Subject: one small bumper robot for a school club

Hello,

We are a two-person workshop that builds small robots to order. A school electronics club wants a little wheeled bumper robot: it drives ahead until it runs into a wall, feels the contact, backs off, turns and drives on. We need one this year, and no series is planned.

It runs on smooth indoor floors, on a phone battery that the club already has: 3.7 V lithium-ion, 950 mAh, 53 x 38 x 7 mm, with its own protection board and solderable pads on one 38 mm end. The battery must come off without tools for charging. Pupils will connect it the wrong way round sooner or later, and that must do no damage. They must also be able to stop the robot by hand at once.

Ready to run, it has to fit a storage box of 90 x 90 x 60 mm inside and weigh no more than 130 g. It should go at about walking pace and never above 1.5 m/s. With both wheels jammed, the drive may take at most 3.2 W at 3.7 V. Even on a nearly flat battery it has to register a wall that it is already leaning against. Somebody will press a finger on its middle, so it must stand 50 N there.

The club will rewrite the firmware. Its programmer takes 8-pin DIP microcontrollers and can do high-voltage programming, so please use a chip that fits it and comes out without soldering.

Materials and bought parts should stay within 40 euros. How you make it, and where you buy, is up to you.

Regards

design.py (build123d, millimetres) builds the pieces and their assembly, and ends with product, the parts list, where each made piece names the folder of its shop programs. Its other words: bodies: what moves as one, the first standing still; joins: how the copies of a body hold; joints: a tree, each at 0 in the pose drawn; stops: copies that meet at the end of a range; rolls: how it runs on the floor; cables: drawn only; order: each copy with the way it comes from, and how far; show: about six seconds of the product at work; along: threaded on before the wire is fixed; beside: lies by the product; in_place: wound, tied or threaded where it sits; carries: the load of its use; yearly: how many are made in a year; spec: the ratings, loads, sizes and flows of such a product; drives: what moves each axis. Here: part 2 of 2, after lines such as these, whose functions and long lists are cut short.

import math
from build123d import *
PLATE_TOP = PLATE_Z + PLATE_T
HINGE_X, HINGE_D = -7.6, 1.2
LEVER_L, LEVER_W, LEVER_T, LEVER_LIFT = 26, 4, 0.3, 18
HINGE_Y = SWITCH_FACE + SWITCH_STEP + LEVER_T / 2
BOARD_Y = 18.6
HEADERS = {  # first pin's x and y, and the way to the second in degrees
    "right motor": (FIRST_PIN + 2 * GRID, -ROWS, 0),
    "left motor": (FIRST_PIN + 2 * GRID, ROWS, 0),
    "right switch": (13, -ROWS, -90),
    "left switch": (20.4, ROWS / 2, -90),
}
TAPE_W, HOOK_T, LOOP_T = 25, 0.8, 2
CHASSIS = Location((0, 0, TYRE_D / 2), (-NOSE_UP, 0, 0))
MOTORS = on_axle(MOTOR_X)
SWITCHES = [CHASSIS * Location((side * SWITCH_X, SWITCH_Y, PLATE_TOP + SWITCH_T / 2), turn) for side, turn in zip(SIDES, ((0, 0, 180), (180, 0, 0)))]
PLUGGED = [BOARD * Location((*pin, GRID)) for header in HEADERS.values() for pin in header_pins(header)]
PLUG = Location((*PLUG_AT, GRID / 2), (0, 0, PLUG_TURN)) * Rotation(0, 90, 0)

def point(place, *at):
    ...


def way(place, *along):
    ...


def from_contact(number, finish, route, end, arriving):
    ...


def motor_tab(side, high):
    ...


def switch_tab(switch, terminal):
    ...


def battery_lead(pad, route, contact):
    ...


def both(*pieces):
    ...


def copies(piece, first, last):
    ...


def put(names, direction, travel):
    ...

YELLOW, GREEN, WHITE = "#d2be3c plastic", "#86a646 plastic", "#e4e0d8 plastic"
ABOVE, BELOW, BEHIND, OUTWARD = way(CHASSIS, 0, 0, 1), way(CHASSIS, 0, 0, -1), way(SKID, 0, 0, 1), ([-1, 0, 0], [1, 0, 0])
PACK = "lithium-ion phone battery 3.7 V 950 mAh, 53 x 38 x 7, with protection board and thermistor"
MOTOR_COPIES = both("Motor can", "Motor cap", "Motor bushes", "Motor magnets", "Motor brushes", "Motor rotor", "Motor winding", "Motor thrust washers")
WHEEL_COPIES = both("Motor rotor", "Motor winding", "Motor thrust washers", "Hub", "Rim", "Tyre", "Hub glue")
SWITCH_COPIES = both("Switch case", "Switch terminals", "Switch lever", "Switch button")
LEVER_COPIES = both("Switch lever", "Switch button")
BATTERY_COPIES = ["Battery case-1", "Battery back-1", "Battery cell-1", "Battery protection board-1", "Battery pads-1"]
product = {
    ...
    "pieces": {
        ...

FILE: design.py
        "Plug housing": {"bought": "three-way housing for crimp contacts, 2.54 mm pitch", "material": "PA6", "finish": "black plastic", "grams": 0.2},
        "Contact": {"bought": "crimp socket contact for 0.64 mm pins, 3 A", "material": "phosphor bronze", "finish": "nickel", "grams": 0.1},
        "Loop tape": {"bought": f"self-adhesive loop tape {TAPE_W} x {TAPE_W}", "material": "fabric", "finish": "black fabric", "grams": 0.25},
        "Hook tape": {"bought": f"self-adhesive hook tape {TAPE_W} x {TAPE_W}", "material": "PA6", "finish": "black plastic", "grams": 0.25},
        "Battery case": {"bought": PACK, "material": "PC", "finish": "white plastic", "grams": 5},
        "Battery back": {"bought": PACK, "material": "PC", "finish": "white plastic", "grams": 1},
        "Battery cell": {"bought": PACK, "material": "aluminium", "finish": "aluminium", "grams": 20},
        "Battery protection board": {"bought": PACK, "material": "FR4", "finish": "green plastic", "grams": 0.4},
        "Battery pads": {"bought": PACK, "material": "brass", "finish": "gold", "grams": 0.2},
    },
    "bodies": {"chassis": ["Plate-1"], "right wheel": WHEEL_COPIES[0], "left wheel": WHEEL_COPIES[1], "right lever": LEVER_COPIES[0], "left lever": LEVER_COPIES[1]},
    "joins": [
        ["Motor glue-1", "Plate-1", "glue"],
        *[["Motor glue-1", name, "glue"] for name in copies("Motor can", 1, 2) + copies("Switch screw", 1, 4)],
        *[[*pair, "press"] for pair in both("Hub", "Motor rotor") + both("Tyre", "Rim")],
        *[[*pair, "glue"] for pair in both("Hub glue", "Hub") + both("Hub glue", "Rim")],
        *[[name, "Circuit board-1", "solder"] for name in ["Driver socket pins-1", "Controller socket pins-1", "Wire link-1", "Inlet pins-1", "Stop switch pins-1", *copies("Header pins", 1, 4), *copies("Board nut", 1, 4)]],
        *[[f"Header bar-{n}", f"Header pins-{n}", "press"] for n in range(1, len(HEADERS) + 1)],
        ["Inlet bar-1", "Inlet pins-1", "press"],
        ["Stop switch-1", "Stop switch pins-1", "press"],
        ["Stop cap-1", "Stop switch-1", "press"],
        *[[name, "Plug housing-1", "press"] for name in copies("Contact", 9, 10)],
        ["Driver legs-1", "Driver socket pins-1", "press"],
        ["Controller legs-1", "Controller socket pins-1", "press"],
        *[[f"Contact-{n + 1}", f"Header pins-{n // 2 + 1}", "press"] for n in range(len(PLUGGED))],
        ["Battery pads-1", "Battery protection board-1", "solder"],
        ["Loop tape-1", "Plate-1", "glue"],
        ["Hook tape-1", "Battery back-1", "glue"],
    ],
    "joints": [
        *[{"name": f"{name} wheel", "type": "hinge", "on": "chassis", "moves": f"{name} wheel", "at": point(place, 0, 0, 0), "axis": [1, 0, 0]}
          for name, place in zip(("right", "left"), MOTORS)],
        *[{"name": f"{name} bumper", "type": "hinge", "on": "chassis", "moves": f"{name} lever", "at": point(place, HINGE_X, HINGE_Y, 0), "axis": way(place, 0, 0, -1), "range": [0, LEVER_LIFT]}
          for name, place in zip(("right", "left"), SWITCHES)],
    ],
    # A switch trips half way through its range, 4 mm at the lever's tip, with 0.05 N there; at 5.5 mm the wall meets the motor leads, backed by the plate.
    "stops": [{"joint": f"{name} bumper", "at": LEVER_LIFT, "between": pair} for name, pair in zip(("right", "left"), both("Switch lever", "Switch case"))],
    # Direct drive. MOSFETs, leads and cell add 0.8 ohm to the motor's 8.6, which leaves 2.7 of its 3 mN m at standstill (2.2 on an empty cell).
    # With the battery on, the skid carries 0.36 N: at a friction of 0.3 each wheel needs 0.85 mN m to run straight and 1.1 to turn on the spot.
    # That is over the motor's rated point, but only a third of its stall: about 0.14 A and 0.2 W of heat.
    # From rest the robot pushes with 0.25 N (0.18 on an empty cell); both bumpers together need 0.1 N.
    # The controller starts each leg, and turns, at full voltage; after 0.2 s it drives for 45 % and brakes for the rest, which gives the speed listed.
    # It also backs off after 3 s without a bump, since a wall met at over about 40 degrees touches a tyre before a switch trips
    "drives": [{"joint": f"{name} wheel", "by": pair, "rated": 0.0006, "peak": 0.0027, "speed": 3300, "brake": False}
               for name, pair in zip(("right", "left"), both("Motor can", "Motor rotor"))],
    "rolls": {"along": [0, -1, 0], "wheels": [["right wheel", "Tyre-1"], ["left wheel", "Tyre-2"]]},
    "carries": [{"on": ["Loop tape-1"], "newtons": 0.3}],
    "beside": ["Hook tape-1", "Plug housing-1"],
    # One rail, VBAT: the phone cell, 3.0 to 4.2 V, 0.8 A at 3.7 V with both motors stalled; its protection board is the fuse.
    #   It feeds the ATtiny13A (from 1.8 V), the 74HC139 (from 2 V) and two bridges of four MOSFETs each on the board's copper side.
    #   Its two white leads plug on J1; a MOSFET blocks the current if they are swapped
    #   The stop switch, S1, breaks the rail right behind J1: 1.5 A, against 1 A with both motors reversed.
    # Right motor, 0.39 A stalled, 0.5 A when reversed: bridge Q2 to Q5 (AO3400A and AO3401A, 3 A), J2, a yellow and a green lead.
    # Left motor, the same: bridge Q6 to Q9, J3, a yellow and a green lead.
    # Right switch, common and open contact: J4, two white leads, ATtiny13 input PB5.
    # Left switch, common and open contact: J5, two white leads, ATtiny13 input PB0.
    # All leads are 0.14 mm2, good for 2 A, crimped in their contacts and soldered at the other end. No brakes, encoders or fans.
    # The motor leads lie side by side against the plate's front edge, so that a wall trips the bumpers before it meets them;
    "cables": [
        from_contact(1, YELLOW, [(-7.5, 8, 35.5), (-5, 1.5, 34.5), (-4, -2, 26), (-2, -12, 23.5), (-1.8, -18, 20.5), (-1.7, -18.7, 13.5), (-1.7, -18.4, 8), (-2, -14, 3)], motor_tab(-1, 1), (0, 1, 0)),
        from_contact(2, GREEN, [(-5, 7.5, 36.5), (-3, 1, 34.5), (-2, -3, 28), (-0.5, -11, 24.5), (-0.4, -17.9, 19.5), (-0.4, -18.7, 13.5), (-0.4, -18.4, 7), (-1.5, -14, -0.5)], motor_tab(-1, -1), (0, 1, 0)),
        from_contact(3, YELLOW, [(-7, 22, 36.5), (-2, 12.5, 35), (1, -3.5, 32), (2.2, -13.5, 26.5), (2.2, -18.5, 19.5), (2.2, -18.7, 13.5), (2.2, -18.4, 8), (2.3, -14, 3)], motor_tab(1, 1), (0, 1, 0)),
        from_contact(4, GREEN, [(-5, 21.5, 36), (-2.5, 13, 32), (-0.5, 1, 26.5), (0.9, -11, 23.5), (0.9, -18, 19.5), (0.9, -19, 13.5), (1, -18.4, 7), (1.5, -14, -0.5)], motor_tab(1, -1), (0, 1, 0)),
        from_contact(5, WHITE, [(10, 9.5, 36.5), (2, 6, 35.5), (-6, 3.5, 34), (-11, -1, 26)], switch_tab(0, 1), (0, 0, -1)),
        from_contact(6, WHITE, [(9, 6.5, 36), (3, 2.5, 32.5), (-2.5, -1, 25)], switch_tab(0, 0), (0, 0, -1)),
        from_contact(7, WHITE, [(19.5, 18, 36), (17, 8, 35.5), (14, 0, 28)], switch_tab(1, 1), (0, 0, -1)),
        from_contact(8, WHITE, [(17, 15, 36.5), (16.5, 6, 32), (7, -2, 25)], switch_tab(1, 0), (0, 0, -1)),
        battery_lead(0, [(-86, 61, 3), (-83, 86, 1.8), (-79.8, 102.6, 1.3)], 0),
        battery_lead(3, [(-76, 61, 3), (-78, 85, 1.8), (-74.8, 101.8, 1.3)], 1),
    ],
    "order": [
        {"put": ["Plate-1"]},
        *[put(names, ABOVE, 15) for names in SWITCH_COPIES],
        put(copies("Switch screw", 1, 4), BELOW, 20),
        put(copies("Switch washer", 1, 4), ABOVE, 10),
        put(copies("Switch nut", 1, 4), ABOVE, 10),
        put(["Skid block-1"], BELOW, 15),
        put(copies("Block screw", 1, 2), ABOVE, 15),
        {"group": "board", "steps": [
            {"put": ["Circuit board-1"]},
            put(copies("Board nut", 1, 4), BELOW, 10),
            put(["Wire link-1"], ABOVE, 10),
            *[put([f"{chip} socket-1", f"{chip} socket pins-1"], ABOVE, 10) for chip in ("Driver", "Controller")],
            *[put([f"Header bar-{n}", f"Header pins-{n}"], ABOVE, 15) for n in range(1, len(HEADERS) + 1)],
            put(["Inlet bar-1", "Inlet pins-1"], ABOVE, 15),
            put(["Stop switch-1", "Stop switch pins-1"], ABOVE, 15),
            put(["Stop cap-1"], ABOVE, 15),
            *[put([f"{chip}-1", f"{chip} legs-1"], ABOVE, 15) for chip in ("Driver", "Controller")],
            put(copies("Board screw", 1, 4), ABOVE, 20),
        ]},
        put(["@board"], ABOVE, 20),
        put(copies("Slotted nut", 1, 4), BELOW, 10),
        put(["Loop tape-1"], BELOW, 10),
        put(["Skid-1"], BEHIND, 20),
        *[step for n, side in enumerate(("right", "left")) for step in (
            {"group": f"{side} wheel", "steps": [{"put": [f"Rim-{n + 1}"]}, put([f"Tyre-{n + 1}"], OUTWARD[1 - n], 20)]},
            {"group": f"{side} drive", "steps": [
                {"put": MOTOR_COPIES[n]},
                put([f"Hub-{n + 1}"], OUTWARD[n], 15),
                put([f"@{side} wheel"], OUTWARD[n], 20),
                {"put": [f"Hub glue-{n + 1}"], "in_place": "poured"},
            ]},
            put([f"@{side} drive"], OUTWARD[n], 30),
        )],
        {"put": ["Motor glue-1"], "in_place": "poured"},
        put(copies("Contact", 1, 8), ABOVE, 15),
        {"group": "battery", "steps": [{"put": BATTERY_COPIES}, put(["Hook tape-1"], [0, 0, -1], 10)]},
        put(["@battery"], [0, 0, 1], 20),
        {"group": "plug", "steps": [{"put": ["Plug housing-1"]}, put(copies("Contact", 9, 10), way(PLUG, 0, 0, 1), 15)]},
        put(["@plug"], [0, 0, 1], 10),
    ],
    "show": [
        {"move": {"roll": 120}, "seconds": 1.4},
        {"move": {"right bumper": LEVER_LIFT}, "seconds": 0.3},
        {"move": {"roll": 20, "right bumper": 0}, "seconds": 1.1},
        {"move": {"roll": 120}, "seconds": 1.2},
        {"move": {"left bumper": LEVER_LIFT}, "seconds": 0.3},
        {"move": {"roll": 0, "left bumper": 0}, "seconds": 1.5},
    ],
    "spec": {"grams": 107, "volts": 3.7, "watts": 3.2,  # the most that the motors could draw
             "loads": [{"on": "Plate-1", "newtons": 50, "way": [0, 0, -1], "at": point(CHASSIS, 0, BOARD_Y, PLATE_TOP)}]},  # a finger on its middle
}
